**Kick-off: low lifting carrier, 1,500 kg**

Warehouses and assembly plants that keep pallets on floor stands want them moved without forklift trucks in the aisles. We will build a low mobile robot that drives beneath a stand, lifts it, carries it and sets it down.

- **Load:** 1,500 kg including the stand, for 1,200 x 1,000 and 1,200 x 800 pallets.
- **Stands (existing):** underside 320 mm above the floor, 1,150 mm clear between the legs. Carried on the level, their feet must clear the floor by 15 mm.
- **Movement:** 1 m/s laden, also sideways without turning the load. It turns on the spot where 2.0 m lanes cross. A full lift takes at most 8 s.
- **Floor:** dry, dusty indoor concrete, 3° ramps, sills up to 5 mm.
- **Own mass:** at most 500 kg, because sites have 2 t goods lifts.
- **Energy:** six hours between charges at a mean draw of 400 W. The sites' 48 V charging posts touch two contacts 100 mm apart, 93 mm above the floor.
- **Safety:** ISO 3691-4. People are detected all round, and a stop can be pressed from every side. Laden, it stops within 0.6 m of the signal from full speed, also on the ramp.
- **Recovery:** with a dead battery under a stand, staff must be able to set the load down and push the carrier out.
- **Volume and cost:** 300 a year, at a works cost of about €20,000.

We are a mid-sized builder of handling equipment with our own machining, fabrication, paint and fitting shops. The usual trade suppliers are within reach for mouldings, castings, forgings, gears, rubber, electronics, extrusions and heat treatment.

# The design

**Four driven wheels and no steering motor**

The carrier's pieces add up to about 455 kg and its cables to an estimated 5, so I calculate with 460 kg. With the load that makes 1,960 kg, or 19.2 kN. A 3° ramp takes 1.0 kN of pull and rolling resistance, at 2%, another 0.4 kN.

Sideways travel rules out the simplest layout, two fixed drive wheels amidships. Two steered drive wheels would do it. They need two traction and two steering motors, and each wheel must give 1.4 kN / 2 x 0.075 m = 53 Nm on the ramp. I use the same four motors for traction only. Two units, 400 mm ahead of and behind the middle, each have two 150 mm wheels on a 270 mm track and swivel freely. The difference between the wheels steers the unit. Each wheel now needs 26 Nm.

A 750 W, 3,000 rpm servo gives 2.39 Nm. Through a 10:1 planetary reducer and a 2:1 spur train at 90% this becomes 43 Nm at 150 rpm, or 1.18 m/s. The spur train is there for room. A gearmotor is 200 mm long behind its flange, and the wheels' inner faces are only 220 mm apart, so two cannot lie in line with the axle. They lie fore and aft of it, pointing opposite ways, and sweep a 214 mm radius inside a 222 mm well.

At 110 Nm peak the idler gear feels two tooth forces of 110 / 0.042 = 2.6 kN each. It runs on a double-row 3203 bearing, good for 8.8 kN static. If one end of the laden carrier rests wholly on its unit, a wheel takes 4.8 kN. The bearing beside the wheel then sees 4.8 x 78 / 35.5 = 10.5 kN. That asks for a roller bearing, and an NJ 205 has 27 kN static.

**Grip**

With rigid casters the tyres would carry only the springs' preload and the units' weight, 2.9 kN. At a friction of 0.6 that brakes 1,960 kg at 0.9 m/s², and the carrier needs 0.78 m from full speed. That fails the brief, so the casters are sprung too: 400 N/mm each, from 500 N.

Each unit has four coil springs of 12.6 N/mm, compressed by 20 mm. After 1 mm of travel, four polyurethane springs of 175 N/mm join in. Laden, the body sinks 5 mm and the tyres carry 8.9 kN. Braking rises to 2.7 m/s², and the distance falls to 0.25 m, or 0.31 m down the ramp.

Travel is ±10 mm. Where the foot of a 3° ramp lies under a unit, the floor is 160 x 960 / 1,120 x tan 3° = 7.2 mm below the line of the casters. Crossed sideways, it is 350 x tan 3° / 2 = 9.2 mm. A rocking pin with ±3° keeps both wheels of a unit on the floor.

The wheels pull at floor level, far below the suspension plate, so its four 25 mm shafts run in bronze sleeves 80 mm long, which bear tilting better than ball bushings. A sealed crossed-roller ring carries the swivel through ±135°. With reversible wheels ±90° reaches every heading, so cables can pass through the 60 mm bore and no slip ring is needed. Two 13 mm motor cables rise there into a slack loop on a tray. An arm against rubber-sleeved posts protects them.

**Lifting in 285 mm**

The height adds up in the drive units. Gear cases end at 125 mm, the floating plate at 179 and the fixed plate at 256, and the tallest screw heads at 268. The deck plate's underside is at 276, and the mat's top at 285. The stroke is 60 mm.

A scissor lift would start from arms at about 10°, where 15.5 kN of load and deck needs 15.5 / tan 10° = 88 kN of thrust, and it would cross the battery's place. Four ball screws near the corners leave the middle free and carry 3.9 kN each. Four servos could drive them, but the cost aim decides for one 400 W motor and one 08B chain, which also keeps the screws in step. The motor gives 1.27 x 25 x 0.9 = 28.6 Nm. On a 5 mm lead at 82% that lifts about 29 kN at 10 mm/s. The chain carries 0.4 kN and breaks at 18.

Ball nuts should not take side loads. Four 30 mm posts in bronze bushes take up to 1.1 kN each in a laden stop. The nuts float under rubber cushions.

**Making 300 a year**

Frame and deck are welded from laser-cut steel, mostly S355. A cast frame would need large patterns, and a bolted one many machined joints. The welded frame is stress-relieved, then the pads for jacks, guides and drive units are milled, because four screws and four posts must stand parallel.

Covers are 1.5 mm sheet, bent, rolled and welded, which avoids moulds 1.5 m long. The upper band is set back 35 mm between the corner caps, so the stop buttons, 32 mm proud, stay inside the outline.

Gear cases, seats and lugs are milled from 6061. The drive gears are hobbed and case-hardened 16MnCr5. Tyres are moulded on knurled, primed hubs. Frame, deck and covers are powder coated and the bolted-on brackets and plates zinc plated, which is enough in dry halls. Against dust the slewing rings are sealed, the wheel bearings sit behind a lip seal, the ball nuts have wipers, and the computer has no fan.

**Power, safety and rescue**

A 48 V, 63 Ah lithium iron phosphate pack stands between the drive units. Six hours at 400 W take 2,400 Wh, which is all that 50 Ah would hold when new. 63 Ah hold 3,024 Wh, so a fifth is left for ageing and cut-off reserve. The pack weighs 35 kg and is 195 mm high; its sockets end at 269 mm, 7 mm below the lowered deck plate. Two 275° safety scanners at diagonal corners see all round through a slot from 135 to 180 mm. At the middles of two opposite sides they would not see along the other two, and four would cost twice as much. Rubber safety edges and four stop buttons complete the circuit. A stop opens two contactors in series, and spring-applied brakes close.

Behind a magnetic hatch, a rescue battery can feed a brake release. One way it frees the wheels; the other way it lets the deck sink against a resistor brake on the lift motor, at an estimated 2.3 mm/s.

**Order of work**

Casters go into the coated frame from below. Drive units are finished on the bench and lowered in on two dowels and four M10 screws each. Jacks, guides and chain follow, then electrics, battery, bumpers, skirts, upper cover and deck. The frame's harness stays inside the covers' opening, so the covers lift off over it once their own plugs are pulled. The price of the low build is that battery and drive units come out only after the deck, with its 20 screws under the mat's margins.

**Check against the brief**

- **1,500 kg:** lift force is met, with about 29 kN against 15.5. Deck strength is to be tested under uneven loads.
- **Stands:** met for centred loads. The carrier is 285 mm high and 1,020 wide over the bumpers. Laden, the deck rises to 340, so the feet clear by 20 mm. An off-centre load can sink the casters at one end or side by 9 mm, 4 more than a centred one. At the legs, 575 mm out, that makes 4 x 575 / 350 = 6.6 mm, so the feet clear by 13: missed. The stroke must grow, or the buyer limit the offset; that is to be tested.
- **Movement:** met, with 1.18 m/s, sideways travel, a 1,780 mm turning circle (1,562 for the larger pallet) and a 6 s lift.
- **Ramp:** met, 26 of 43 Nm. Sills are to be tested; laden, gear cases, bumpers and caster forks are lowest, 25 mm above the floor.
- **Own mass:** met, with about 460 kg of the 500 allowed.
- **Six hours:** met by a new pack, with 3,024 / 400 = 7.6 hours. At 80% of its capacity it gives 3,024 x 0.8 = 2,419 Wh, or 6.0 hours at 400 W, with no cut-off reserve. Whether an aged pack lasts must be worked out from its usable share. To be tested.
- **Charging contacts:** met, 100 mm apart at 93 mm with the deck empty.
- **Detection and stop buttons:** met for the buttons on the free carrier, one on each side. Under a stand the side ones lie 78 mm inside the legs; if out of reach, they must move toward the corners. The scanners' view past a stand's legs is to be tested.
- **Stopping, ISO 3691-4 and recovery:** to be tested. At the limit of grip, braking takes 0.31 m on the ramp, which leaves 0.29 m for reaction. That needs 100 Nm of braking at each wheel, so 5 Nm at its motor, whose brake has no specified torque yet, and at the ramp's foot the tyres carry less. The safety functions' performance levels must be worked out. Once the stand is down, only the deck's 0.8 kN drives the screws; if friction stops it there, the lift needs a hand drive.
- **Cost:** not costed; the parts must be priced. The single lift motor, the missing steering motors and the mould-free covers serve it.

One chain and one motor brake hold the load. If the chain parts, the ball screws run back and the stand drops. That hazard is open, though the chain has 18 / 0.4 = 45 times the strength that lifting needs, where lift trucks' chains have about five: each screw needs its own brake, which isn't in the model yet. The service plan has its wear, tension and connecting link checked every 500 operating hours, and at least every three months. A chain that has grown 2% longer is replaced.

Two weak spots remain to be mended. The swivel's stop arm reaches an estimated 210 MPa of 235 if both wheels drive into it at peak torque, shock not counted; it should be made of S355. If the lift ever runs into its lower hard stop at peak torque, the screws' lower bearings take 56 / 4 = 14 kN each, against 5 kN static, and must be replaced; the lift driver must limit its torque on the way down.

design.py (build123d, millimetres) builds the pieces and their assembly, and ends with product, the parts list, where each made piece names the folder of its shop programs. Its other words: bodies: what moves as one, the first standing still; joins: how the copies of a body hold; joints: a tree, each at 0 in the pose drawn; stops: copies that meet at the end of a range; couples: gears, screws, belts and cables; rolls: how it runs on the floor; springs: their two ends; cables: drawn only; order: each copy with the way it comes from, and how far; show: about six seconds of the product at work; along: threaded on before the wire is fixed; bends: pressed aside as the other moves; carries: the load of its use; yearly: how many are made in a year; spec: the ratings, loads, sizes and flows of such a product; drives: what moves each axis; tools: tool points with their payload; tolerances: datums, sizes and fits that matter, by piece. Part 1 of 5:

FILE: design.py
"""Low lifting warehouse carrier for 1,500 kg: two swivelling differential drive units, four sprung casters
and a deck on four chain-driven ball screws. X runs along the body, the control end is at -X.
What both ends have is laid out for the +X end, and repeated after half a turn about Z."""

import math
from functools import cache

from build123d import *


# ---------------------------------------------------------------- outside
LENGTH, WIDTH, CORNER_R = 1500, 1000, 55
CLEARANCE = 30
SKIN = 1.5  # cover sheet, and its inner bend radius
SEAM = 0.5
BUMPER_H, BUMPER_T, BUMPER_GAP = 22, 10, 90
SKIRT_TOP, BAND_Z, RIM_Z = 135, 180, 282
SLOT_DEPTH, CORE_R = 75, 20
BAND_SETBACK, CAP_FLAT, CAP_RAMP = 35, 95, 50
DECK_L, DECK_W, DECK_GAP, MAT_T = 1150, 840, 3, 3
SCANNER_INSET, SCANNER_BACK, NOTCH_W, NOTCH_Z = 73, 50, 88, 105
SCANNER_W, SCANNER_NOSE, SCANNER_TAIL, SCANNER_EYE, SCANNER_Z, SCANNER_PROUD = 86, 56, 42, 5, 92, 12
CONTROL_Z, BUTTON_HOLE = 231, 22.3  # IEC 60947-5-1 panel hole
SCREEN_Y, SCREEN_W, SCREEN_H = -195, 128, 98
SCREEN_CUT, SCREEN_DEPTH, SCREEN_SCREW = (117, 85), 28, 35
STOP_Y, RESET_Y, START_Y, KEY_Y, ANTENNA_X = -50, 90, 180, 272, 497
HATCH_L, HATCH_H, LAMP_Z = 190, 55, 93
LAMP_Y, LAMP_L, LAMP_H = 345, 70, 15
FACE_SCREW_X, FACE_SCREW_Y, FACE_SCREW_Z, FACE_SLOT = 430, 165, 71, (14, 6)
RIM_SCREW_X, RIM_SCREW_Y = 640, 235
RIM_HOLE = 8  # under flanged heads: the cover is shifted up to 1.5 each way to centre it on the deck

END, SIDE = LENGTH / 2, WIDTH / 2
BAND_END, BAND_SIDE = END - BAND_SETBACK, SIDE - BAND_SETBACK
BAND_H = RIM_Z - BAND_Z - 2 * SKIN
NOTCH_SIDE = NOTCH_W / math.sqrt(2)
PANEL_L, PANEL_W = LENGTH - 2 * (CAP_FLAT + CAP_RAMP), WIDTH - 2 * (CAP_FLAT + CAP_RAMP)

# ---------------------------------------------------------------- fits and threads
LEAD_IN = 0.5
EDGE_BREAK = 0.4  # on the cut edges that a hand meets
PRESS, SLIP, RUN, BEARING_FIT, ROLLER_FIT = 0.04, 0.02, 0.05, 0.01, 0.025  # on the shaft's diameter
KEYED_FIT = 0.015  # k6 under a keyed pinion, which is drawn on by a stud in the shaft's end thread
WHEEL_FIT = 0.015  # H7/g6: a wheel slides onto its keyed shaft, and the end screw clamps it
BUSH_PRESS, BUSH_RUN = 0.07, 0.08  # pressing closes a bush by 0.03 to 0.04
GUIDE_RUN, POST_RUN = 0.12, 0.2  # four guides in parallel: play for the slope of the loaded plates
FACING = 2  # milled off the pads of frame and deck once these are welded and stress-relieved
STACK_PLAY, JACK_PLAY, CLAMP_GAP = 0.2, 0.4, 0.5  # along the axis: in a gear case, under a jack's bearing, and before a screw that clamps a hub
OUTER_RING_FIT, RING_PLAY = 0.02, 0.2  # N7 seats for pressed outer rings; play round the slewing ring
PITCH = {3: 0.5, 4: 0.7, 5: 0.8, 6: 1, 8: 1.25, 10: 1.5, 12: 1.75}
TAP_DRILL = {3: 2.5, 4: 3.3, 5: 4.2, 6: 5, 8: 6.8, 10: 8.5, 12: 10.2}
CLEAR = {3: 3.4, 4: 4.5, 5: 5.5, 6: 6.6, 8: 9, 10: 11, 12: 13.5}  # ISO 273 medium
COUNTERBORE = {5: (10, 5.5), 6: (11, 6.5), 8: (15, 9)}
LARGE_WASHER = (24, 8.4, 2)  # ISO 7093 M8
HEAVY_WASHER = (23, 8.4, 4)  # DIN 6340 M8
DOWEL, DOWEL_L, DOWEL_HOLE = 6, 16, 10
DOWEL_POSITION = 0.02  # diameter of the zone, where two dowels join the same two pieces
HUB_BORE = 20
KEYS = {20: (6, 6, 3.5, 2.8), 24: (8, 7, 4, 3.3), 30: (8, 7, 4, 3.3)}  # DIN 6885: width, height, depth in shaft, depth in hub
WASHER_D, WASHER_T, STOP_WASHER_D, STOP_WASHER_T, END_TAP = 30, 4, 42, 8, 20

# ---------------------------------------------------------------- frame
BASE_Z, BASE_T, WEB_T, PAD_T, BRACKET_T = 32, 8, 6, 10, 3
FLOOR = BASE_Z + BASE_T
INNER_Y, OUTER_Y, BULKHEAD_X, BEAM_X = 232, 410, 140, 585  # inner faces
WEB_TOP, WEB_END, BEAM_TOP, WEB_SLOT_Z = 200, 700, 272, 130
TAB_L, TAB_H, TAB_PLAY = 40, 6, 0.2
INNER_TABS, OUTER_TABS, BULKHEAD_TABS = (-520, -300, -90, 90, 300, 520), (-400, -130, 130, 400), (-120, 120)
UNIT_X, UNIT_WELL = 400, 444
CASTER_X, CASTER_Y, CASTER_H, CASTER_WELL = 560, 350, 140, 196
CASTER_PLATE, CASTER_HOLES, CASTER_WHEEL, CASTER_TRAIL = (135, 110), (105, 80), 100, 35
CASTER_PIVOT, CASTER_LEVER, CASTER_SWING = (-30, 40), 52, 8  # of the sprung arm: x and z, radius of its spring seat, degrees
CASTER_SPRING, CASTER_SEAT_X = (40, 20, 50), -32  # ISO 10243 die spring, 628 N/mm, 51 free
CASTER_SPRING_Z = CASTER_PIVOT[1] + CASTER_LEVER
CASTER_PAD_X, CASTER_PAD_CUT = (485, 632), 22
DRIVE_PAD_L, DRIVE_PAD_Y = 332, (INNER_Y, 264)  # flush with the web, so that nothing overhangs the drive unit's way in
BRACKET_W, BRACKET_FOOT, RIM_BRACKET_W = 30, 32, 40
GROMMET_HOLE, TRUNK_Y, TRUNK_Z, UNIT_LEAD_Y, UNIT_LEAD_Z = 40, 264, 178, -30, 192
BATTERY_LEAD_X, BATTERY_LEAD_Z, MINUS_LEAD = 60, 152, (53, 148)
CLIP_REACH, CLIP_STUD, INNER_CLIPS, OUTER_CLIPS = TRUNK_Y - INNER_Y - WEB_T, 6.5, (-470, -320, 320, 470), (-320, 0, 320)
RAIL_W, RAIL_T, RAIL_TAP = 10, 2, 8
RAIL_Z, RAIL_START = BASE_Z + BASE_T / 2, BUMPER_GAP / 2 + 10
RAIL_SCREWS_X, RAIL_SCREWS_Y = (90, 360, 630), (-380, 0, 380)
EDGE_LEAD_Y, EDGE_LEAD_Z, EDGE_LEAD_SLOT = -125, 47, 9

# ---------------------------------------------------------------- gearbox and wheel
WHEEL_D, WHEEL_W, TRACK, TYRE_T = 150, 50, 270, 7.5
RIM_RIB_D, RIM_RIB_W = 139, 16
AXLE_Z = WHEEL_D / 2
WHEEL_BORE, HUB_L, HUB_RECESS, HUB_HOLE, HUB_HOLES_PCD = 24, 44, 116, 25, 86
MODULE, GEAR_W, BACKLASH = 2, 18, 0.12
PINION_TEETH, IDLER_TEETH, GEAR_TEETH = 21, 29, 42
IDLER_X = MODULE * (GEAR_TEETH + IDLER_TEETH) / 2
MOTOR_X = IDLER_X + MODULE * (IDLER_TEETH + PINION_TEETH) / 2
REDUCER_PILOT, REDUCER_PCD, REDUCER_NECK, PILOT_DEPTH = 60, 70, 38, 4  # size 80 planetary flange
SEAT = (80, 98, 70)
SEAT_DOWEL_X = 33
CASE_X, CASE_H, CASE_R, CASE_T, CASE_WALL, COVER_T = (-54, 168), 100, 10, 36, 14, 22
CASE_ROOMS = ((0, 92), (IDLER_X, 68), (MOTOR_X, 84))
COVER_SCREWS = [(x, s * y) for x, y in ((-43, 39), (58, 42), (158, 40)) for s in (1, -1)]
COVER_DOWEL, COVER_RECESS, COVER_TAP = (86, 42), (36, 9), 15
WHEEL_BEARING, JACK_BEARING = (25, 47, 12, 32), (20, 42, 12, 27)  # bore, outside, width, inner ring
IDLER_BEARING = (17, 40, 17.5, 25)  # 3203, two rows: 8.8 kN static, for both tooth forces, 5.2 kN at peak torque; 26,000 h at rated torque
ROLLER_BEARING = (25, 52, 15, 34.7)  # NJ 205 beside the wheel: 27 kN static, for 12 kN when a laden unit rides on its stop
ROLLER_TRACK, ROLLER_RIB = 31.5, 3
SEAL_D, SEAL_W, SEAL_TRACK = 40, 5, 30
GEAR_BORE, COLLAR_D, IDLER_COLLAR, IDLER_LIP = 30, 34, 22, 35
IDLER_W, IDLER_WASHER = 19, (24, 17.1, 1.5)  # DIN 988 support washer
PINION_W, PINION_HUB = 19, 36
GEAR_KEY, WHEEL_KEY, PINION_KEY, SPROCKET_KEY = 16, 40, 28, 20  # at peak torque the wheel's key bears 95 MPa and the pinion's 100, not counting their fits
# Stations along the axle, from the middle of the unit
CASE_V = SEAT[1] / 2
ROOM_V, COVER_V = CASE_V + CASE_WALL, CASE_V + CASE_T
GEAR_V = (ROOM_V + COVER_V - GEAR_W) / 2
PINION_V = CASE_V + PILOT_DEPTH
PINION_L = GEAR_V + PINION_W - PINION_V
IDLER_V, IDLER_SEAT = COVER_V - STACK_PLAY - IDLER_WASHER[2] - IDLER_W, IDLER_W - IDLER_BEARING[2]
SLEEVE_V = COVER_V + ROLLER_BEARING[2]
WHEEL_V = (TRACK - WHEEL_W) / 2
SHAFT_V = ROOM_V - WHEEL_BEARING[2]

# ---------------------------------------------------------------- rocker, swivel and suspension
ROCK, SWIVEL, TRAVEL = 3, 135, 10
PIN_D, PIN_SEAT, BUSH_D, BUSH_L, BUSH_FLANGE, BUSH_LIP, END_PLAY = 20, 60, 26, 20, 34, 3, 0.15
LUG_T, LUG_W, LUG_SCREW_X, LUG_SCREW_Y, LUG_TAP = 36, 50, 9, 15, 17
LUG_X = SEAT[0] / 2 + BUSH_LIP + END_PLAY
TURN_Z, TURN_D, TURN_T, TURN_BOSS, CABLE_BORE = 130, 190, 12, 2, 60
RING_BORE, RING_SPLIT, RING_D, RING_H, RING_PILOT = 80, 114, 165, 22, 3  # RU124 crossed-roller ring
RING_INNER_PCD, RING_OUTER_PCD, RING_HOLES, RING_COUNTERBORE = 97, 148, 10, (9.5, 5.4)
RING_Z = TURN_Z + TURN_T + TURN_BOSS
RECESS = 2
FLOAT_Z, FLOAT_T, FLOAT_HUB, FLOAT_ARM, FLOAT_BORE = RING_Z + RING_H - RECESS, 15, 200, 70, 126
FLOAT_TOP = FLOAT_Z + FLOAT_T
FLOAT_SIDE = INNER_Y - 7  # its arms are cut back to pass the webs and pads
FIXED_Z, FIXED_T, FIXED_WINDOW, FIXED_WAIST = 236, 20, (224, 280), 200
FIXED_SCREW, FIXED_DOWEL = (148, 250), (126, 250)
GUIDE_X, GUIDE_Y, GUIDE_D, GUIDE_FOOT, GUIDE_SEAT = 142, 194, 25, 34, 10  # outside the sweep of the gearmotors
GUIDE_ROOT, GUIDE_HOLE, GUIDE_TAP = 2, 30, 24
LINEAR_D, LINEAR_L, LINEAR_FLANGE, LINEAR_LIP, LINEAR_PCD = 35, 80, 60, 8, 48  # flanged plain bearing, whose pilot is as long as its flange is thick
GUIDE_Z = FLOAT_Z + LINEAR_LIP - LINEAR_L - TRAVEL
GUIDE_TRACK = FLOAT_TOP + TRAVEL - GUIDE_Z
SPRING_D, SPRING_WIRE, SPRING_COILS, SPRING_FREE = 45, 4.5, 5, 77
SPRING_L = FIXED_Z - FLOAT_TOP
# Empty, the casters stay on their stops, and the coil springs and the units' weight put 2.9 of 4.5 kN on the tyres.
# Under 1,500 kg the casters give 5 mm, the load springs come to bear, and the tyres carry 8.9 of 19 kN.
LOAD_SPRING_AT, LOAD_SPRING_D, LOAD_SPRING_GAP, LOAD_SPRING_STUD = (114, 155), 40, 1, 16
MOTOR_LEAD_D, MOTOR_LEAD_Y, MOTOR_LEAD_Z = 13, 34, 119  # where a wheel motor's cable passes its lug
LEAD_CLAMP, LEAD_CLAMP_RISE = (10, 1.5, 14), 9  # width, band, and from the cable to the screw; height of the cable's middle
LEAD_TRAY_POSTS, LEAD_TRAY_POST, LEAD_TRAY_T = [(-82, 112), (-82, -112), (56, -122)], 25, 4
LEAD_TRAY_X, LEAD_TRAY_Y, LEAD_TRAY_TAB, LEAD_TRAY_BORE = (-110, 66), (-132, 52), (-68, 124), 76
LEAD_LANES, LEAD_CLAMP_X = {1: (-86, -90), -1: (-102, -108)}, 40  # corners of the inner and the outer cable's loop
LEAD_TRAY_TOP = FLOAT_TOP + LEAD_TRAY_POST + LEAD_TRAY_T
ANGLE_MODULE, RING_TEETH, ENCODER_TEETH, ANGLE_GEAR_W, ANGLE_HUB = 1.5, 80, 20, 9, 15
ENCODER_Y = ANGLE_MODULE * (RING_TEETH + ENCODER_TEETH) / 2
ENCODER_SHAFT, ENCODER_PILOT, ENCODER_PCD, ENCODER_Z, ENCODER_HUB = 6, 14, 26, 204, (18, 9)
ENCODER_PIN, ENCODER_PIN_Z = 2, ANGLE_GEAR_W + ENCODER_HUB[1] / 2
ENCODER_BRACKET = (40, 2, 108, 136)  # width, sheet, leg, toe
ENCODER_SCREWS = [(x, 125) for x in (-11, 11)]
ARM_Z = RING_Z + RING_H + ANGLE_HUB + ANGLE_GEAR_W
ARM_L, ARM_W, ARM_T, BUFFER_R, BUFFER_D, BUFFER_H, STOP_POST_D = 102, 24, 5, 92, 28, 18, 20
ARM_ROOT = 30  # radius that blends the stop arm into its ring
BUFFER_ANGLE = SWIVEL + math.degrees(math.asin((ARM_W + BUFFER_D) / 2 / BUFFER_R))

# ---------------------------------------------------------------- lift and deck
STROKE, OVERRUN, LEAD, JACK_X, JACK_Y = 60, 3, 5, 380, 330
LIFT_PAD_T, LIFT_PAD_D, LIFT_PAD_W, VENT = 6, 122, 88, 12
LIFT_Z = FLOOR + LIFT_PAD_T
THRUST_FLANGE, THRUST_PCD, THRUST_BODY, THRUST_PILOT, THRUST_SPIGOT, FLANGE_T = 120, 100, 54, 50, 10, 12
THRUST_BEARING, THRUST_Z, THRUST_LIP = (20, 40, 14), 64, 32  # 51204
THRUST_SEAT, THRUST_SEAT_H = 41, 6  # round its standing washer; the radial bearings alone centre the screw
JACK_SHIM = (28, 20.1, 1)  # DIN 988, on both sides of the upper radial bearing's inner ring
JACK_BEARING_Z, TOP_BEARING_Z = FLOOR + 2, THRUST_Z + THRUST_BEARING[2] + JACK_SHIM[2]  # the two take the chain's pull, and hold the screw upright without its nut
SPROCKET_Z = TOP_BEARING_Z + JACK_BEARING[2] + JACK_SHIM[2]
CHAIN_PITCH, ROLLER_D, CHAIN_INSIDE, CHAIN_PLATE, CHAIN_DEPTH = 12.7, 8.51, 7.75, 3.2, 11.8  # ISO 606 08B-1
CHAIN_PIN, CHAIN_PIN_L = 4.45, 17
SPROCKET_TEETH, SPROCKET_D, SPROCKET_W, SPROCKET_HUB, SPROCKET_L = 18, 78, 7.2, 45, 25
FLANK_R, SIDE_RELIEF, RELIEF_H = 22, 0.13 * CHAIN_PITCH, 6.3  # ISO 606 tooth flank and side relief
SPROCKET_R = CHAIN_PITCH / 2 / math.sin(math.pi / SPROCKET_TEETH)
CHAIN_Z = SPROCKET_Z + SPROCKET_W / 2
CROSSING_X, WRAP_X, LIFT_MOTOR_Y = 161.5, 80, 301  # for 322 links
CHAIN_IDLER_BORE, CHAIN_IDLER_W, IDLER_POST_D = 16, 18, 26
CHAIN_GUIDE, CHAIN_GROOVE, CHAIN_GUIDE_POST, CHAIN_GUIDE_SCREW = (420, 24, 21), (16, 4.5), 30, 130  # the groove's floor lies 0.6 under the ends of the chain's pins
CHAIN_RAMP = 30  # degrees, at both ends of a guide
COUNTERSINK = 13.44  # ISO 10642 M6
SCREW_D, NUT_D, NUT_FLANGE, NUT_PCD, NUT_L, NUT_Z = 32, 50, 80, 65, 52, 124  # DIN 69051 flange nut
NUT_FLOAT, CUSHION_T = 0.5, 6  # the nut floats so far each way under its column
SHOULDER_D, SHOULDER_HEAD, SHOULDER_THREAD, SHOULDER_TAP = 8, (13, 5.5), 11, 14  # ISO 7379 M6
COLUMN_Z, COLUMN_BORE, COLUMN_SEAT = NUT_Z + FLANGE_T + CUSHION_T, NUT_D + 2 * NUT_FLOAT, NUT_FLANGE + 4
SCREW_TOP, STOP_SCREW_Y, STOP_TAP = NUT_Z + NUT_L + STROKE + OVERRUN, 9, 15
POST_X, POST_D, POST_RECESS, POST_FLOAT, POST_TAP = 272, 30, 3, 1, 22
EYE_X, EYE_ROOM = 328, 26  # M10 for DIN 580 lifting eyes
HOUSING_FLANGE, HOUSING_PCD, HOUSING_D, HOUSING_H, HOUSING_BORE = 84, 66, 52, 200, 32  # the raised post stands 76 free
POST_BUSH_D, POST_BUSH_L, POST_BUSH_FLANGE, POST_BUSH_LIP = 38, 60, 46, 4
BRIDGE_T, BRIDGE_Z, BRIDGE_LEG, BRIDGE_TOE, BRIDGE_Y = 5, 125, 126, 157, (248, 355)
BRIDGE_SLACKEN, BRIDGE_TIGHTEN = 6, 8
TENSION_X, TENSION_Z, TENSION_L = BRIDGE_LEG - BRIDGE_T / 2, 60, 80
BRIDGE_SCREWS = [(x, y) for x in (-144, 144) for y in (264, 338)]
SWITCH_LEG, SWITCH_SCREW, SWITCH_D, SWITCH_TAIL, SWITCH_GAP = 64, (92, 7), 12, 16, 2
SWITCH_FACE = SWITCH_LEG + BRIDGE_T
SWITCH_Z = (NUT_Z, NUT_Z + FLANGE_T + STROKE)
DECK_T, APRON_T, APRON_H, RIB_H, RIB_X = 6, 3, 70, 60, 200
DECK_Z = RIM_Z - DECK_T
DECK_PAD_Z, DECK_PAD_W, DECK_PAD_END = DECK_Z - PAD_T, 102, 48
RIB_Y = JACK_Y - (DECK_PAD_W + WEB_T) / 2
HEAD_ROOM = {8: 16, 10: 20}

# ---------------------------------------------------------------- electrics
BATTERY, BATTERY_SCREW = (260, 390, 195), (100, 209)  # its sockets end 4 under the deck plate's lowest place
BATTERY_SOCKET, BATTERY_SOCKET_Y = 34, -110
TRAY_Z, TRAY_L, TRAY_Y = 120, 450, (-403, -245)
TRAY_POSTS = [(x, y) for x in (-110, 110) for y in (-256, -392)]
# Switchgear: middle, size of the case, and how far its two screws lie from the middle
FUSE_AT, FUSE, FUSE_EAR = (-160, -282), (80, 26, 40), 21
SMALL_FUSE_AT, SMALL_FUSE, SMALL_FUSE_EAR = (-144, -394), (14, 20, 40), 20
CONTACTORS_AT, CONTACTOR, CONTACTOR_EAR = ((-150, -346), (-60, -346)), (52, 44, 56), 30
BLOCK_AT, BLOCK, BLOCK_EAR = (66, -330), (70, 104, 50), 60
BLOCK_WAYS = [(44, 162), (32, 162), (20, 146), (38, 146), (-16, 152)]  # terminals on both long sides: along the block, and height
CONVERTER_AT, CONVERTER, CONVERTER_EAR = (180, -346), (70, 76, 42), 46
SOCKET, ISOLATOR, ISOLATOR_STUDS = 12, (48, 54, 42), (15, -35)
SPEAKER_H, CAMERA_H, IMU_H = 20, 36, 22
CHARGE_RELAY_AT, FLOOR_EYE_X, FLOOR_EYE, FLOOR_EAR, IMU_AT = (665, -150), 655, 36, 32, (-655, 130)
CHARGE_DIODE_AT, DIODE = (665, 150), (52, 44, 42)
DYNAMIC_BRAKE_AT, DYNAMIC_BRAKE, DYNAMIC_BRAKE_EAR, DYNAMIC_BRAKE_PLUG = (84, LIFT_MOTOR_Y), (60, 44, 56), 30, (16, 48)
BEAM_FACE = BEAM_X + WEB_T
BOX_Z, BOX_H, BOX_EAR = 218, 80, 47
DRIVER_Y, DRIVER, DRIVER_SCREW = 130, (165, 55), 65
MOTOR_SOCKET, MOTOR_SOCKET_DEPTHS, FEED_DEPTH, LOGIC_DEPTH = 16, (30, 47), 24, 40
COVER_BOX, COVER_BOX_AT, COVER_BOX_SCREW, COVER_BOX_PORTS = (30, 120, 22), (695, -10), 45, (0, 40)
CORNER_BOX_Y, DEEP_BOX, FLAT_BOX = 348, (104, 50), (104, 28)
IO_Y, IO_BOARD, IO_HOLES, IO_POST, BOARD_T = -135, (140, 85), (130, 75), 10, 1.6
IO_PLUGS = [(x, y) for y in (30, -30) for x in (-50, -30, -10, 10, 30, 50)]
LENS, LENS_ROOM, LENS_SCREW, LENS_PILOT = (96, 26, 11), (72, 18, 7), 42, (2.3, 9)
LAMP_PLUG_X, SCANNER_PLUG_X = 27, -26
SERVICE_W, SERVICE_TOP, SERVICE_DEPTH, SERVICE_SCREW, SERVICE_FOOT = 210, 128, 30, 82, (22, 70)
SERVICE_X = END - SKIN - SERVICE_DEPTH
CHARGE_BLOCK, CONTACT_Y, CONTACT_D, CONTACT_T, CONTACT_STEM = (200, 64), 50, 36, 6, 16
CONTACT_PRESS, SHIELD_T = 0.1, 3
CONTACT_TAIL = BRACKET_T + SHIELD_T + CLAMP_GAP
STAND_X, STAND_LEG, STAND_TOE, STAND_SCREW, SCANNER_SCREW = (-32, 13), 46, 76, (-5, 63), (-10, 25)


# ---------------------------------------------------------------- hole patterns
def circle_of(pcd, count, start=0):
    return [(pcd / 2 * math.cos(a), pcd / 2 * math.sin(a)) for a in (math.radians(start + 360 * k / count) for k in range(count))]


def corners(x, y):
    return [(x, y), (-x, y), (-x, -y), (x, -y)]


def around(middles, pattern):
    return [(x + u, y + v) for x, y in middles for u, v in pattern]


def both_ends(points):
    return [(s * x, s * y) for s in (-1, 1) for x, y in points]


def ears(reach):
    return [(0, -reach), (0, reach)]


def seen_from(place, points):
    return [tuple((place * Pos(*p)).position)[:2] for p in points]


ENDS = [Rot(Z=180), Rot(Z=0)]
UNITS = [end * Pos(UNIT_X, 0, 0) for end in ENDS]
HALVES = [unit * half for unit in UNITS for half in reversed(ENDS)]
BOXES = [half * Pos(0, 0, AXLE_Z) * Rot(X=-90) for half in HALVES]
CHARGE_RELAY = Pos(*CHARGE_RELAY_AT, FLOOR) * Rot(Z=90)
CHARGE_DIODE = Pos(*CHARGE_DIODE_AT, FLOOR) * Rot(Z=90)
SMALL_FUSE_PLACE = Pos(*SMALL_FUSE_AT) * Rot(Z=90)
SCANNER_AT = Pos(END - SCANNER_INSET, SCANNER_INSET - SIDE, 0) * Rot(Z=-45)
SWITCHES_AT = Pos(-JACK_X, JACK_Y, 0) * Rot(Z=210)
JACKS, POSTS, CASTERS = corners(JACK_X, JACK_Y), corners(POST_X, JACK_Y), corners(CASTER_X, CASTER_Y)
CHAIN_IDLERS = [*corners(CROSSING_X + SPROCKET_R, JACK_Y - 2 * SPROCKET_R), (WRAP_X, JACK_Y), (-WRAP_X, JACK_Y)]
CHAIN_GUIDES = [Pos(0, -JACK_Y - SPROCKET_R), *[Pos(s * CROSSING_X, 0) * Rot(Z=90) for s in (-1, 1)]]
CHAIN_GUIDE_HOLES = both_ends([(CHAIN_GUIDE_SCREW, 0)])
CHAIN_GUIDE_POSTS = [at for guide in CHAIN_GUIDES for at in seen_from(guide, CHAIN_GUIDE_HOLES)]
TENSION_HOLES = [(s * TENSION_X, TENSION_Z) for s in (-1, 1)]
FLANGE_HOLES = circle_of(REDUCER_PCD, 4, 45)
SEAT_DOWELS = [(-SEAT_DOWEL_X, 0), (SEAT_DOWEL_X, 0)]
HUB_HOLES = circle_of(HUB_HOLES_PCD, 8, 22.5)
LUG_DOWELS = both_ends([(LUG_X + LUG_T / 2, 0)])
LUG_SCREWS = around(LUG_DOWELS, corners(LUG_SCREW_X, LUG_SCREW_Y))
RING_INNER_HOLES, RING_OUTER_HOLES = circle_of(RING_INNER_PCD, RING_HOLES), circle_of(RING_OUTER_PCD, RING_HOLES)
GUIDES, CLAMP_HOLES = corners(GUIDE_X, GUIDE_Y), corners(0.68 * GUIDE_X, 0.68 * GUIDE_Y)
LOAD_SPRINGS = corners(*LOAD_SPRING_AT)
LEAD_TRAY_TAPS = [(LEAD_CLAMP_X, y + s * LEAD_CLAMP[2]) for s, (_, y) in LEAD_LANES.items()]
LUG_CLAMP_TAP = Pos(-LUG_W / 2, MOTOR_LEAD_Z - LEAD_CLAMP[2] - AXLE_Z, LUG_T / 2) * Rot(Y=-90)
LINEAR_HOLES, ENCODER_HOLES = circle_of(LINEAR_PCD, 4, 45), circle_of(ENCODER_PCD, 3, 30)
BUFFERS = [(s * BUFFER_R * math.sin(math.radians(BUFFER_ANGLE)), -BUFFER_R * math.cos(math.radians(BUFFER_ANGLE))) for s in (1, -1)]
THRUST_HOLES, NUT_HOLES, HOUSING_HOLES = circle_of(THRUST_PCD, 4, 45), circle_of(NUT_PCD, 4, 45), circle_of(HOUSING_PCD, 4, 45)
CASTER_SCREWS = corners(CASTER_HOLES[0] / 2, CASTER_HOLES[1] / 2)
STAND_SCREWS, SCANNER_SCREWS = around([(STAND_SCREW[0], 0)], ears(STAND_SCREW[1])), around([(SCANNER_SCREW[0], 0)], ears(SCANNER_SCREW[1]))
SERVICE_SCREWS = around([(SERVICE_X - SERVICE_FOOT[0], 0)], ears(SERVICE_FOOT[1]))
SWITCH_HOLES = around([(SWITCH_SCREW[0], 0)], ears(SWITCH_SCREW[1]))
DYNAMIC_BRAKE_TAPS = around([DYNAMIC_BRAKE_AT], ears(DYNAMIC_BRAKE_EAR))
TRAY_TAPS = [*around([FUSE_AT], ears(FUSE_EAR)), *around(CONTACTORS_AT, ears(CONTACTOR_EAR)),
             *around([BLOCK_AT], ears(BLOCK_EAR)), *around([CONVERTER_AT], ears(CONVERTER_EAR)), *seen_from(SMALL_FUSE_PLACE, ears(SMALL_FUSE_EAR))]
FLOOR_TAPS = [*around([(-FLOOR_EYE_X, 0), (FLOOR_EYE_X, 0), IMU_AT], ears(FLOOR_EAR)), *[at for place in (CHARGE_RELAY, CHARGE_DIODE) for at in seen_from(place, ears(CONTACTOR_EAR))]]
BASE_TAPS = {
    4: FLOOR_TAPS,
    6: [*both_ends(seen_from(SCANNER_AT, STAND_SCREWS)), *both_ends(SERVICE_SCREWS), *seen_from(SWITCHES_AT, SWITCH_HOLES), *TRAY_POSTS, *CHAIN_GUIDE_POSTS],
    8: [*around(JACKS, THRUST_HOLES), *around(POSTS, HOUSING_HOLES), *BRIDGE_SCREWS, *corners(*BATTERY_SCREW), *CHAIN_IDLERS]}
BEAM_TAPS = {
    3: around([(IO_Y, BOX_Z)], corners(IO_HOLES[0] / 2, IO_HOLES[1] / 2)),
    4: [*around([(DRIVER_Y, BOX_Z)], corners(DRIVER_SCREW, BOX_EAR)), *around([(-CORNER_BOX_Y, BOX_Z), (CORNER_BOX_Y, BOX_Z)], ears(BOX_EAR))]}
BEAM_GROMMETS = [(-TRUNK_Y, TRUNK_Z), (UNIT_LEAD_Y, UNIT_LEAD_Z), (TRUNK_Y, TRUNK_Z)]
COVER_BOX_SCREWS = around([COVER_BOX_AT], ears(COVER_BOX_SCREW))
# Places on the skin, with z pointing outward for the rail screws, and x for the face screws
RAIL_SCREWS = [*[Pos(END, y, RAIL_Z) * Rot(Y=90) for y in RAIL_SCREWS_Y],
               *[Pos(x, s * SIDE, RAIL_Z) * Rot(X=-90 * s) for s in (1, -1) for x in RAIL_SCREWS_X]]
FACE_SCREWS = [*[Pos(END, s * FACE_SCREW_Y, 0) for s in (-1, 1)], *[Pos(s * FACE_SCREW_X, SIDE, 0) * Rot(Z=90) for s in (-1, 1)]]
OUTWARD = Location(Plane.YZ)


# ---------------------------------------------------------------- features that many pieces have
def rod(d, z0, z1, mode=Mode.ADD):
    with Locations((0, 0, (z0 + z1) / 2)):
        Cylinder(d / 2, abs(z1 - z0), mode=mode)


def bore(d, z0, z1, at=((0, 0),)):
    with Locations(*at):
        rod(d, z0, z1, Mode.SUBTRACT)


def slab(length, width, z0, z1, at=(0, 0), mode=Mode.ADD):
    with Locations((*at, (z0 + z1) / 2)):
        Box(length, width, abs(z1 - z0), mode=mode)


def tapped(d, z, depth, at=((0, 0),)):
    """A blind thread from the face at z, upward if depth is positive, with its core hole three pitches deeper."""
    bore(d, z, z + depth, at)
    bore(TAP_DRILL[d], z, z + depth + math.copysign(3 * PITCH[d], depth), at)


def counterbored(d, z0, z1, at):
    bore(CLEAR[d], z0, z1, at)
    bore(COUNTERBORE[d][0], z1 - COUNTERBORE[d][1], z1, at)


def lead_in(piece, *rims, size=LEAD_IN):
    """Chamfers the circular edges given as (diameter, height)."""
    circles = piece.edges().filter_by(GeomType.CIRCLE)
    chamfer([e for e in circles for d, z in rims if abs(2 * e.radius - d) < 1e-4 and abs(e.arc_center.Z - z) < 1e-4], size)


def level_face(piece, z):
    return next(f for f in piece.faces().filter_by(Plane.XY) if abs(f.center().Z - z) < 1e-4)


def break_edges(piece, *heights, where=lambda edge: True):
    """Chamfers the outline of the level faces at these heights."""
    chamfer([e for z in heights for e in level_face(piece, z).outer_wire().edges() if where(e)], EDGE_BREAK)


def along(*outlines):
    """Picks the edges that lie over these outlines."""
    return lambda edge: any(wire.distance_to(tuple(edge @ 0.5)[:2]) < 1e-4 for outline in outlines for wire in outline.wires())


def holes(d, at):
    with Locations(*at):
        Circle(d / 2, mode=Mode.SUBTRACT)


def window(x0, x1, y0, y1, r=0, mode=Mode.SUBTRACT):
    with Locations(((x0 + x1) / 2, (y0 + y1) / 2)):
        RectangleRounded(x1 - x0, y1 - y0, r, mode=mode) if r else Rectangle(x1 - x0, y1 - y0, mode=mode)


def hub_keyway(d, z0, z1):
    width, _, _, depth = KEYS[d]
    slab(d / 2 + depth, width, z0, z1, at=((d / 2 + depth) / 2, 0), mode=Mode.SUBTRACT)


def key_outline(d, length, z=0):
    """A round-ended key on the +X side of a shaft along Z, drawn on the floor of its seat."""
    with BuildSketch(Plane.YZ.offset(d / 2 - KEYS[d][2])) as outline:
        with Locations((0, z)):
            SlotOverall(length, KEYS[d][0], rotation=90)
    return outline.sketch


def key_seat(d, length, z):
    extrude(key_outline(d, length, z), amount=KEYS[d][1], mode=Mode.SUBTRACT)


def folded(points, t, radii=None, plane=Plane.XY):
    """The section of a sheet that lies to the left of a line of corners; radii are the inner ones."""
    points = [Vector(*p) for p in points]
    ways = [(b - a).normalized() for a, b in zip(points, points[1:])]
    lefts = [Vector(-w.Y, w.X) for w in (ways[0], *ways, ways[-1])]
    other = [p + (a + b) * (t / (1 + a.dot(b))) for p, a, b in zip(points, lefts, lefts[1:])]
    turns = [a.cross(b).Z > 0 for a, b in zip(ways, ways[1:])]
    radii = radii or [t] * len(turns)
    with BuildSketch(plane) as section:
        with BuildLine():
            FilletPolyline(*points, radius=[r + t * left for r, left in zip(radii, turns)])
            FilletPolyline(*other, radius=[r + t * (not left) for r, left in zip(radii, turns)])
            Line(points[0], other[0])
            Line(points[-1], other[-1])
        make_face()
    return section.sketch


def polar(r, degrees):
    return r * math.cos(math.radians(degrees)), r * math.sin(math.radians(degrees))


def spur_outline(module, teeth, z=0):
    """20 degree involute teeth, one of them on +X."""
    pitch_r = module * teeth / 2
    base_r, root_r, tip_r = pitch_r * math.cos(math.radians(20)), pitch_r - 1.25 * module, pitch_r + module
    involute = lambda r: math.degrees(math.tan(a := math.acos(base_r / r)) - a)
    half = lambda r: 90 / teeth - math.degrees(BACKLASH / 2 / pitch_r) + involute(pitch_r) - involute(max(r, base_r))
    start = max(base_r, root_r)
    radii = [start + (tip_r - start) * k / 4 for k in range(5)]
    with BuildSketch(Plane.XY.offset(z)) as outline:
        with BuildLine():
            for a in (360 * k / teeth for k in range(teeth)):
                for s in (-1, 1):
                    Spline(*[polar(r, a + s * half(r)) for r in radii])
                    if root_r < start:
                        Line(polar(root_r, a + s * half(start)), polar(start, a + s * half(start)))
                CenterArc((0, 0), tip_r, a - half(tip_r), 2 * half(tip_r))
                CenterArc((0, 0), root_r, a + half(start), 360 / teeth - 2 * half(start))
        make_face()
    return outline.sketch


def sprocket_gap():
    """ISO 606 tooth form: a roller seat of 130 degrees between two round flanks."""
    with BuildSketch() as gap:
        with BuildLine():
            seat = CenterArc((SPROCKET_R, 0), 0.505 * ROLLER_D + 0.05, 115, 130)
            upper = JernArc(seat @ 0, -(seat % 0), FLANK_R, 19)
            lower = JernArc(seat @ 1, seat % 1, FLANK_R, -19)
            Line(upper @ 1, lower @ 1)
        make_face()
    return gap.sketch


def sprocket_gaps(z):
    gap = sprocket_gap()
    with BuildSketch(Plane.XY.offset(z)) as gaps:
        with PolarLocations(0, SPROCKET_TEETH):
            add(gap)
    return gaps.sketch


def sprocket_teeth(z):
    """The toothed plate, standing on z, with both sides relieved toward the tips."""
    tip = SPROCKET_D / 2
    with BuildPart() as plate:
        with BuildSketch(Plane.XZ):
            Polygon((0, z), (tip - RELIEF_H, z), (tip, z + SIDE_RELIEF), (tip, z + SPROCKET_W - SIDE_RELIEF), (tip - RELIEF_H, z + SPROCKET_W), (0, z + SPROCKET_W), align=None)
        revolve(axis=Axis.Z)
        extrude(sprocket_gaps(z), amount=SPROCKET_W, dir=(0, 0, 1), mode=Mode.SUBTRACT)
    return plate.part


# ---------------------------------------------------------------- covers
def core_corners(inset=0):
    """Half of the recessed core behind the scanner slot, from behind one scanner to behind the other."""
    x, y = END - SLOT_DEPTH - inset, SIDE - SLOT_DEPTH - inset
    reach = END + SIDE - 2 * SCANNER_INSET - (SCANNER_BACK + inset) * math.sqrt(2)
    return [(x, x - reach), (x, y), (y - reach, y)]


def core_outline(inset=0):
    with BuildSketch() as outline:
        with BuildLine():
            FilletPolyline(*both_ends(core_corners(inset)), radius=[r - inset for r in (2 * SKIN, CORE_R, 2 * SKIN) * 2], close=True)
        make_face()
    return outline.sketch


def cap_corners():
    return [(BAND_END, PANEL_W / 2), (END, SIDE - CAP_FLAT), (END, SIDE), (END - CAP_FLAT, SIDE), (PANEL_L / 2, BAND_SIDE)]


def band_outline():
    with BuildSketch() as outline:
        with BuildLine():
            for sx, sy in corners(1, 1):
                FilletPolyline(*[(sx * x, sy * y) for x, y in cap_corners()], radius=[2 * SKIN, CORNER_R, 2 * SKIN])
            for s in (1, -1):
                Line((s * BAND_END, -PANEL_W / 2), (s * BAND_END, PANEL_W / 2))
                Line((-PANEL_L / 2, s * BAND_SIDE), (PANEL_L / 2, s * BAND_SIDE))
        make_face()
    return outline.sketch


def other_half():
    """What lies beyond the seams of a lower cover, which run out through the two scanner corners."""
    x, y, far = END - CORNER_R + SEAM, CORNER_R - SIDE + SEAM, 2 * CORNER_R
    with BuildSketch() as region:
        Polygon((x + far, y - far), (x, y), (2 * SEAM - x, 2 * SEAM - y), (2 * SEAM - x - far, 2 * SEAM - y + far), (-x - far, y - far), align=None)
    return region.sketch


def notches():
    with BuildSketch() as region:
        with Locations(*[end * SCANNER_AT * Pos(SCANNER_BACK, 0) for end in ENDS]):
            Rectangle(5 * SCANNER_BACK, NOTCH_W)
    return region.sketch


def make_skirt():
    with BuildPart() as skirt:
        with BuildSketch(Plane.XY.offset(FLOOR)):
            outside = RectangleRounded(LENGTH, WIDTH, CORNER_R)
            RectangleRounded(LENGTH - 2 * SKIN, WIDTH - 2 * SKIN, CORNER_R - SKIN, mode=Mode.SUBTRACT)
            add(other_half(), mode=Mode.SUBTRACT)
        extrude(amount=SKIRT_TOP - SKIN - FLOOR)
        for at in both_ends([(END, -SIDE)]):
            slab(2 * NOTCH_SIDE, 2 * NOTCH_SIDE, NOTCH_Z, SKIRT_TOP, at, Mode.SUBTRACT)
        with BuildSketch(Plane.YZ.offset(END)):
            with Locations((0, LAMP_Z)):
                SlotOverall(HATCH_L, HATCH_H)
            with Locations((-LAMP_Y, LAMP_Z), (LAMP_Y, LAMP_Z)):
                SlotOverall(LAMP_L, LAMP_H)
            with Locations((EDGE_LEAD_Y, FLOOR)):
                SlotCenterToCenter(2 * (EDGE_LEAD_Z - FLOOR), EDGE_LEAD_SLOT, rotation=90)  # open below, it drops over the lead of the safety edge
        extrude(amount=-SKIN, mode=Mode.SUBTRACT)
        with BuildSketch(*[at * Pos(Z=FACE_SCREW_Z) * OUTWARD for at in FACE_SCREWS]):
            SlotOverall(*FACE_SLOT)
        extrude(amount=-SKIN, mode=Mode.SUBTRACT)
        in_notch = lambda p: NOTCH_Z - EDGE_BREAK < p.Z < SKIRT_TOP - 2 * SKIN
        round_hatch = lambda p: abs(p.Y) < HATCH_L / 2 + SKIN and abs(p.Z - LAMP_Z) < HATCH_H / 2 + SKIN
        chamfer([e for e in skirt.edges().filter_by(along(outside)) if in_notch(e @ 0.5) or round_hatch(e @ 0.5)], EDGE_BREAK)
    return skirt.part


def make_ledge():
    with BuildPart() as ledge:
        with BuildSketch():
            outside = RectangleRounded(LENGTH, WIDTH, CORNER_R)
            for region in (core_outline(), notches(), other_half()):
                add(region, mode=Mode.SUBTRACT)
        extrude(amount=SKIN)
        break_edges(ledge, SKIN, where=along(outside, notches()))
    return ledge.part


def make_liner():
    seams = [seen_from(SCANNER_AT, [(-SCANNER_BACK, SEAM)])[0], seen_from(ENDS[0] * SCANNER_AT, [(-SCANNER_BACK, -SEAM)])[0]]
    with BuildPart() as liner:
        extrude(folded([seams[0], *core_corners(), seams[1]], SKIN, [SKIN, CORE_R - SKIN, SKIN]), amount=BAND_Z - SKIRT_TOP + SKIN, dir=(0, 0, 1))
    return liner.part


def make_soffit():
    with BuildPart() as soffit:
        with BuildSketch():
            add(band_outline())
            add(core_outline(SKIN), mode=Mode.SUBTRACT)
            window(-LENGTH, SEAM / 2, -WIDTH, WIDTH)
            holes(CLEAR[4], COVER_BOX_SCREWS)
        extrude(amount=SKIN)
        break_edges(soffit, 0, where=along(band_outline()))
    return soffit.part


def make_rim():
    with BuildPart() as rim:
        with BuildSketch():
            add(band_outline())
            RectangleRounded(DECK_L + 2 * DECK_GAP, DECK_W + 2 * DECK_GAP, 2 * APRON_T + DECK_GAP, mode=Mode.SUBTRACT)
        extrude(amount=SKIN)
        chamfer(level_face(rim, SKIN).edges(), EDGE_BREAK)
        bore(RIM_HOLE, 0, SKIN, corners(RIM_SCREW_X, RIM_SCREW_Y))
    return rim.part


def make_corner_cap():
    with BuildPart() as cap:
        points = [(x - END, y - SIDE) for x, y in cap_corners()]
        extrude(folded(points, SKIN, [SKIN, CORNER_R - SKIN, SKIN]), amount=BAND_H, dir=(0, 0, 1))
    return cap.part


def make_side_panel():
    with BuildPart() as panel:
        with BuildSketch():
            Rectangle(PANEL_L, BAND_H)
            holes(BUTTON_HOLE, [(0, 0), (-ANTENNA_X, 0)])
        extrude(amount=SKIN)
    return panel.part


def make_control_panel():
    with BuildPart() as panel:
        with BuildSketch():
            Rectangle(PANEL_W, BAND_H)
            holes(BUTTON_HOLE, [(y, 0) for y in (STOP_Y, RESET_Y, START_Y, KEY_Y)])
            with Locations((SCREEN_Y, 0)):
                RectangleRounded(*SCREEN_CUT, 2, mode=Mode.SUBTRACT)
        extrude(amount=SKIN)
    return panel.part


def make_rear_panel():
    with BuildPart() as panel:
        with BuildSketch():
            Rectangle(PANEL_W, BAND_H)
            holes(BUTTON_HOLE, [(STOP_Y, 0)])
        extrude(amount=SKIN)
    return panel.part


def make_hatch():
    """Two magnets of 10 N hold it on its middle line; a push of 10 N on its lower edge tips it out."""
    with BuildPart() as hatch:
        with BuildSketch():
            SlotOverall(HATCH_L - 2, HATCH_H - 2)
        extrude(amount=SKIN)
    return hatch.part


def make_lens():
    """The face that lies on the inside of the skirt is z = 0."""
    with BuildPart() as lens:
        slab(*LENS[:2], -LENS[2], 0)
        with BuildSketch():
            SlotOverall(LAMP_L - 0.4, LAMP_H - 0.4)
        extrude(amount=SKIN)
        with BuildSketch(Plane.XY.offset(-LENS[2])):
            RectangleRounded(*LENS_ROOM[:2], 4)
        extrude(amount=LENS_ROOM[2], mode=Mode.SUBTRACT)
        bore(LENS_PILOT[0], -LENS[2], LENS_PILOT[1] - LENS[2], both_ends([(LENS_SCREW, 0)]))
    return lens.part


def make_bumper_rail():
    x, y = END + RAIL_T, SIDE + RAIL_T
    with BuildPart() as rail:
        section = folded([(RAIL_START, -y), (x, -y), (x, y), (RAIL_START, y)], RAIL_T, [CORNER_R] * 2, Plane.XY.offset(RAIL_Z))
        extrude(section, amount=RAIL_W / 2, both=True)
        bore(CLEAR[3], 0, RAIL_T, RAIL_SCREWS)
    return rail.part


def make_screen_clamp():
    """Seats on the screen's back; its legs then squeeze the bezel's foam gasket by a third, which takes up their tolerance."""
    half, back = SCREEN_CUT[0] / 2 + 5, -SCREEN_DEPTH - SKIN
    with BuildPart() as clamp:
        extrude(folded([(-half, -SKIN), (-half, back), (half, back), (half, -SKIN)], SKIN, plane=Plane.XZ), amount=BRACKET_W / 2, both=True)
        bore(CLEAR[4], back, back + SKIN, both_ends([(SCREEN_SCREW, 0)]))
    return clamp.part


# ---------------------------------------------------------------- frame
def tabs(places):
    for x in places:
        window(x - TAB_L / 2, x + TAB_L / 2, FLOOR - TAB_H, FLOOR, mode=Mode.ADD)

def make_base_plate():
    with BuildPart() as base:
        with BuildSketch(Plane.XY.offset(BASE_Z)):
            RectangleRounded(LENGTH, WIDTH, CORNER_R)
            holes(UNIT_WELL, both_ends([(UNIT_X, 0)]))
            holes(CASTER_WELL, CASTERS)
            holes(THRUST_PILOT + 0.4, JACKS)
            holes(VENT, POSTS)  # vents under the guide posts
            holes(FLOOR_EYE, both_ends([(FLOOR_EYE_X, 0)]))
            RectangleRounded(BATTERY[0] - 80, BATTERY[1] - 70, 30, mode=Mode.SUBTRACT)
            with Locations(*both_ends([(x, INNER_Y + WEB_T / 2) for x in INNER_TABS] + [(x, OUTER_Y + WEB_T / 2) for x in OUTER_TABS])):
                Rectangle(TAB_L + 2 * TAB_PLAY, WEB_T + 2 * TAB_PLAY, mode=Mode.SUBTRACT)
            with Locations(*both_ends([(BULKHEAD_X + WEB_T / 2, y) for y in BULKHEAD_TABS])):
                Rectangle(WEB_T + 2 * TAB_PLAY, TAB_L + 2 * TAB_PLAY, mode=Mode.SUBTRACT)
        extrude(amount=BASE_T)
        wide = [w for w in level_face(base, BASE_Z).wires() if min(tuple(w.bounding_box().size)[:2]) > 2 * VENT]  # the outline, and each opening that a finger enters
        chamfer([e for wire in wide for e in wire.edges()], EDGE_BREAK)
        for d, at in BASE_TAPS.items():
            bore(d, BASE_Z, FLOOR, at)
        tapped(3, 0, -RAIL_TAP, [end * at for end in ENDS for at in RAIL_SCREWS])
    return base.part


def make_inner_web():
    step, horn = CASTER_H + PAD_T, FIXED_Z - PAD_T
    half = [(WEB_END, FLOOR), (WEB_END, FLOOR + 15), (CASTER_PAD_X[1], step), (BEAM_X, step), (BEAM_X, WEB_TOP),
            (UNIT_X + DRIVE_PAD_L / 2, WEB_TOP), (UNIT_X + DRIVE_PAD_L / 2, horn), (UNIT_X - DRIVE_PAD_L / 2, horn), (UNIT_X - DRIVE_PAD_L / 2, WEB_TOP)]
    with BuildPart() as web:
        with BuildSketch():
            Polygon(*half, *[(-x, z) for x, z in reversed(half)], align=None)
            tabs(INNER_TABS)
            with Locations(*[(s * (CROSSING_X + SPROCKET_R), CHAIN_Z) for s in (-1, 1)]):
                RectangleRounded(SPROCKET_D + 18, 36, 10, mode=Mode.SUBTRACT)
            holes(GROMMET_HOLE, [(s * BATTERY_LEAD_X, BATTERY_LEAD_Z) for s in (-1, 1)])
            holes(CLIP_STUD, [(x, TRUNK_Z) for x in INNER_CLIPS])
            with Locations(*[(s * (UNIT_X - 20), WEB_SLOT_Z) for s in (-1, 1)]):
                SlotOverall(150, 80, mode=Mode.SUBTRACT)
        extrude(amount=WEB_T)
    return web.part


def make_outer_web():
    arch = CASTER_PAD_X[0] - 10
    half = [(arch, FLOOR), (arch, CASTER_H - 2 * PAD_T), (arch + PAD_T, CASTER_H - PAD_T), (BEAM_X, CASTER_H - PAD_T), (BEAM_X, WEB_TOP)]
    with BuildPart() as web:
        with BuildSketch():
            Polygon(*half, *[(-x, z) for x, z in reversed(half)], align=None)
            tabs(OUTER_TABS)
            holes(CLIP_STUD, [(x, TRUNK_Z) for x in OUTER_CLIPS])
            holes(8, TENSION_HOLES)
            with Locations((0, (FLOOR + WEB_TOP) / 2)):
                with GridLocations(210, 0, 4, 1):
                    SlotOverall(160, 80, mode=Mode.SUBTRACT)
        extrude(amount=WEB_T)
    return web.part


def make_bulkhead():
    with BuildPart() as bulkhead:
        with BuildSketch():
            window(-INNER_Y, INNER_Y, FLOOR, WEB_TOP, mode=Mode.ADD)
            tabs(BULKHEAD_TABS)
            with Locations(*[(y, (FLOOR + WEB_TOP) / 2) for y in BULKHEAD_TABS]):
                SlotOverall(150, 84, mode=Mode.SUBTRACT)
        extrude(amount=WEB_T)
    return bulkhead.part


def make_end_beam():
    reach, foot = OUTER_Y + WEB_T, CASTER_H + PAD_T
    with BuildPart() as beam:
        with BuildSketch():
            window(-reach, reach, foot, BEAM_TOP, mode=Mode.ADD)
            holes(GROMMET_HOLE, BEAM_GROMMETS)
            for d, at in BEAM_TAPS.items():
                holes(d, at)
        extrude(amount=WEB_T)
    return beam.part


def make_caster_pad():
    """Turned over for the other side. The frame is welded and milled standing on these four."""
    with BuildPart() as pad:
        with BuildSketch() as outline:
            window(CASTER_PAD_X[0] - CASTER_X, CASTER_PAD_X[1] - CASTER_X, INNER_Y + WEB_T - CASTER_Y, OUTER_Y - CASTER_Y, mode=Mode.ADD)
            chamfer(outline.vertices().sort_by(Axis((0, 0, 0), (1, 1, 0)))[-1], CASTER_PAD_CUT - 8)
            holes(10, CASTER_SCREWS)
        extrude(amount=PAD_T)
    return pad.part


def make_drive_pad():
    with BuildPart() as pad:
        with BuildSketch():
            window(-DRIVE_PAD_L / 2, DRIVE_PAD_L / 2, *DRIVE_PAD_Y, 4, Mode.ADD)
            holes(10, corners(*FIXED_SCREW)[:2])
            holes(DOWEL, [FIXED_DOWEL])
        extrude(amount=PAD_T)
    return pad.part


def make_lift_pad():
    """Takes a jack at its origin and a guide housing. All four are milled to one plane on the welded frame."""
    post = (POST_X - JACK_X, 0)
    with BuildPart() as pad:
        with BuildSketch():
            Circle(LIFT_PAD_D / 2)
            with Locations((post[0] / 2, 0)):
                SlotCenterToCenter(-post[0], LIFT_PAD_W)
            holes(THRUST_PILOT + 0.4, [(0, 0)])
            holes(VENT, [post])
            holes(CLEAR[8], THRUST_HOLES + around([post], HOUSING_HOLES))
        extrude(amount=LIFT_PAD_T)
    return pad.part


def make_skirt_bracket():
    """Its upright lies on the inside of the skirt, at x = 0. It is welded against a gauge on the base plate's edge, and tapped on the finished frame."""
    with BuildPart() as bracket:
        extrude(folded([(-BRACKET_FOOT, 0), (0, 0), (0, FACE_SCREW_Z - FLOOR + 12)], WEB_T, plane=Plane.XZ), amount=BRACKET_W / 2, both=True)
        bore(5, -WEB_T, 0, [Pos(Z=FACE_SCREW_Z - FLOOR) * OUTWARD])
    return bracket.part


def make_rim_bracket():
    """Its upright lies on the end beam, at x = 0, and the rim rests on z = 0. It is tapped on the finished frame."""
    reach = RIM_SCREW_X - BEAM_FACE
    with BuildPart() as bracket:
        extrude(folded([(reach + 14, 0), (0, 0), (0, -45)], WEB_T, plane=Plane.XZ), amount=RIM_BRACKET_W / 2, both=True)
        bore(5, -WEB_T, 0, [(reach, 0)])
    return bracket.part


# ---------------------------------------------------------------- deck
def make_mat():
    """Bonded between the long ribs; its margins lie on removable tape and fold back from the deck's screws."""
    with BuildPart() as mat:
        with BuildSketch():
            RectangleRounded(DECK_L, DECK_W, 2 * APRON_T)
        extrude(amount=MAT_T)
    return mat.part


def make_deck_plate():
    with BuildPart() as plate:
        with BuildSketch():
            RectangleRounded(DECK_L, DECK_W, 2 * APRON_T)
            holes(HEAD_ROOM[8], around(JACKS, NUT_HOLES))  # screw heads lie under the mat
            holes(HEAD_ROOM[10], POSTS)
            holes(EYE_ROOM, corners(EYE_X, JACK_Y))
        extrude(amount=DECK_T)
    return plate.part


def make_apron():
    """Closes the gap under the raised deck and stiffens its edge; the two halves are butt-welded right through."""
    x, y = DECK_L / 2, DECK_W / 2
    with BuildPart() as apron:
        extrude(folded([(x, 0), (x, y), (-x, y), (-x, 0)], APRON_T), amount=APRON_H, dir=(0, 0, 1))
    return apron.part


def rib(length, crossing, from_top):
    with BuildPart() as piece:
        with BuildSketch():
            window(-length / 2, length / 2, -RIB_H, 0, mode=Mode.ADD)
            low = -RIB_H / 2 if from_top else -RIB_H
            for x in (-crossing, crossing):
                window(x - WEB_T / 2 - TAB_PLAY, x + WEB_T / 2 + TAB_PLAY, low, low + RIB_H / 2)
        extrude(amount=WEB_T)
    return piece.part


def make_long_rib():
    return rib(DECK_L - 2 * APRON_T, RIB_X, True)


def make_cross_rib():
    return rib(DECK_W - 2 * APRON_T, RIB_Y, False)


def make_deck_pad():
    """Takes a lift column at its origin, a lifting eye, and a guide post, which finds its own place before it is screwed tight.
    The columns' seats in all four are sunk to one plane on the welded deck, 9 clear of the long ribs."""
    post = (POST_X - JACK_X, 0)
    with BuildPart() as pad:
        with BuildSketch(Plane.XY.offset(-FACING)):
            window(post[0] - DECK_PAD_END, DECK_PAD_END, -DECK_PAD_W / 2, DECK_PAD_W / 2, 10, Mode.ADD)
        extrude(amount=FACING + PAD_T)
        bore(COLUMN_SEAT, -FACING, 0)
        bore(CLEAR[8], 0, PAD_T, NUT_HOLES)
        bore(CLEAR[10], 0, PAD_T, [post])
        bore(10, -FACING, PAD_T, [(EYE_X - JACK_X, 0)])
        bore(POST_D + POST_FLOAT, -FACING, POST_RECESS, [post])
        lead_in(pad, (POST_D + POST_FLOAT, -FACING))
    return pad.part


# ---------------------------------------------------------------- gearbox and wheel
def case_outline():
    with BuildSketch() as outline:
        window(*CASE_X, -CASE_H / 2, CASE_H / 2, CASE_R, Mode.ADD)
    return outline.sketch


def make_gear_case():
    """Its back, which lies on the motor seat and takes the reducer, is z = 0."""
    with BuildPart() as case:
        extrude(case_outline(), amount=CASE_T)
        break_edges(case, 0, CASE_T)
        for x, d in CASE_ROOMS:
            bore(d, CASE_WALL, CASE_T, [(x, 0)])
        bore(WHEEL_BEARING[1], CASE_WALL - WHEEL_BEARING[2], CASE_WALL)
        bore(SEAL_D, 0, CASE_WALL)
        bore(IDLER_BEARING[0], 0, CASE_WALL, [(IDLER_X, 0)])
        bore(REDUCER_NECK, 0, CASE_WALL, [(MOTOR_X, 0)])
        bore(REDUCER_PILOT, 0, PILOT_DEPTH, [(MOTOR_X, 0)])
        counterbored(6, 0, CASE_WALL, around([(0, 0), (MOTOR_X, 0)], FLANGE_HOLES))
        bore(DOWEL, 0, CASE_WALL, SEAT_DOWELS)
        bore(DOWEL, 0, CASE_T, [COVER_DOWEL])
        tapped(5, CASE_T, -COVER_TAP, COVER_SCREWS)
        lead_in(case, (WHEEL_BEARING[1], CASE_WALL), (IDLER_BEARING[0], CASE_WALL), (REDUCER_PILOT, 0))
    return case.part


def make_gear_cover():
    with BuildPart() as cover:
        extrude(case_outline(), amount=COVER_T)
        break_edges(cover, 0, COVER_T)
        bore(ROLLER_BEARING[1], 0, ROLLER_BEARING[2] + STACK_PLAY)
        bore(SEAL_D, 0, COVER_T)
        bore(IDLER_BEARING[0], 0, COVER_T, [(IDLER_X, 0)])
        bore(COVER_RECESS[0], 0, COVER_RECESS[1], [(MOTOR_X, 0)])
        bore(DOWEL, 0, COVER_T, [COVER_DOWEL])
        counterbored(5, 0, COVER_T, COVER_SCREWS)
        lead_in(cover, (ROLLER_BEARING[1], 0), (IDLER_BEARING[0], 0), (SEAL_D, COVER_T))
    return cover.part


def keyed_bore(gear, d, length):
    bore(d, 0, length)
    lead_in(gear, (d, 0), (d, length))
    hub_keyway(d, 0, length)


def make_pinion():
    """Its hub reaches through the case's wall, over the whole length of the reducer's shaft."""
    with BuildPart() as pinion:
        extrude(spur_outline(MODULE, PINION_TEETH, PINION_L - PINION_W), amount=PINION_W, dir=(0, 0, 1))
        rod(PINION_HUB, 0, PINION_L - PINION_W)
        lead_in(pinion, (PINION_HUB, 0))
        keyed_bore(pinion, HUB_BORE, PINION_L)
    return pinion.part


def make_wheel_gear():
    with BuildPart() as gear:
        extrude(spur_outline(MODULE, GEAR_TEETH), amount=GEAR_W, dir=(0, 0, 1))
        keyed_bore(gear, GEAR_BORE, GEAR_W)
    return gear.part


def make_idler_gear():
    with BuildPart() as gear:
        extrude(spur_outline(MODULE, IDLER_TEETH), amount=IDLER_W, dir=(0, 0, 1))
        bore(IDLER_LIP, 0, IDLER_W)
        bore(IDLER_BEARING[1] - OUTER_RING_FIT, IDLER_SEAT, IDLER_W)
        lead_in(gear, (IDLER_BEARING[1] - OUTER_RING_FIT, IDLER_W))
    return gear.part
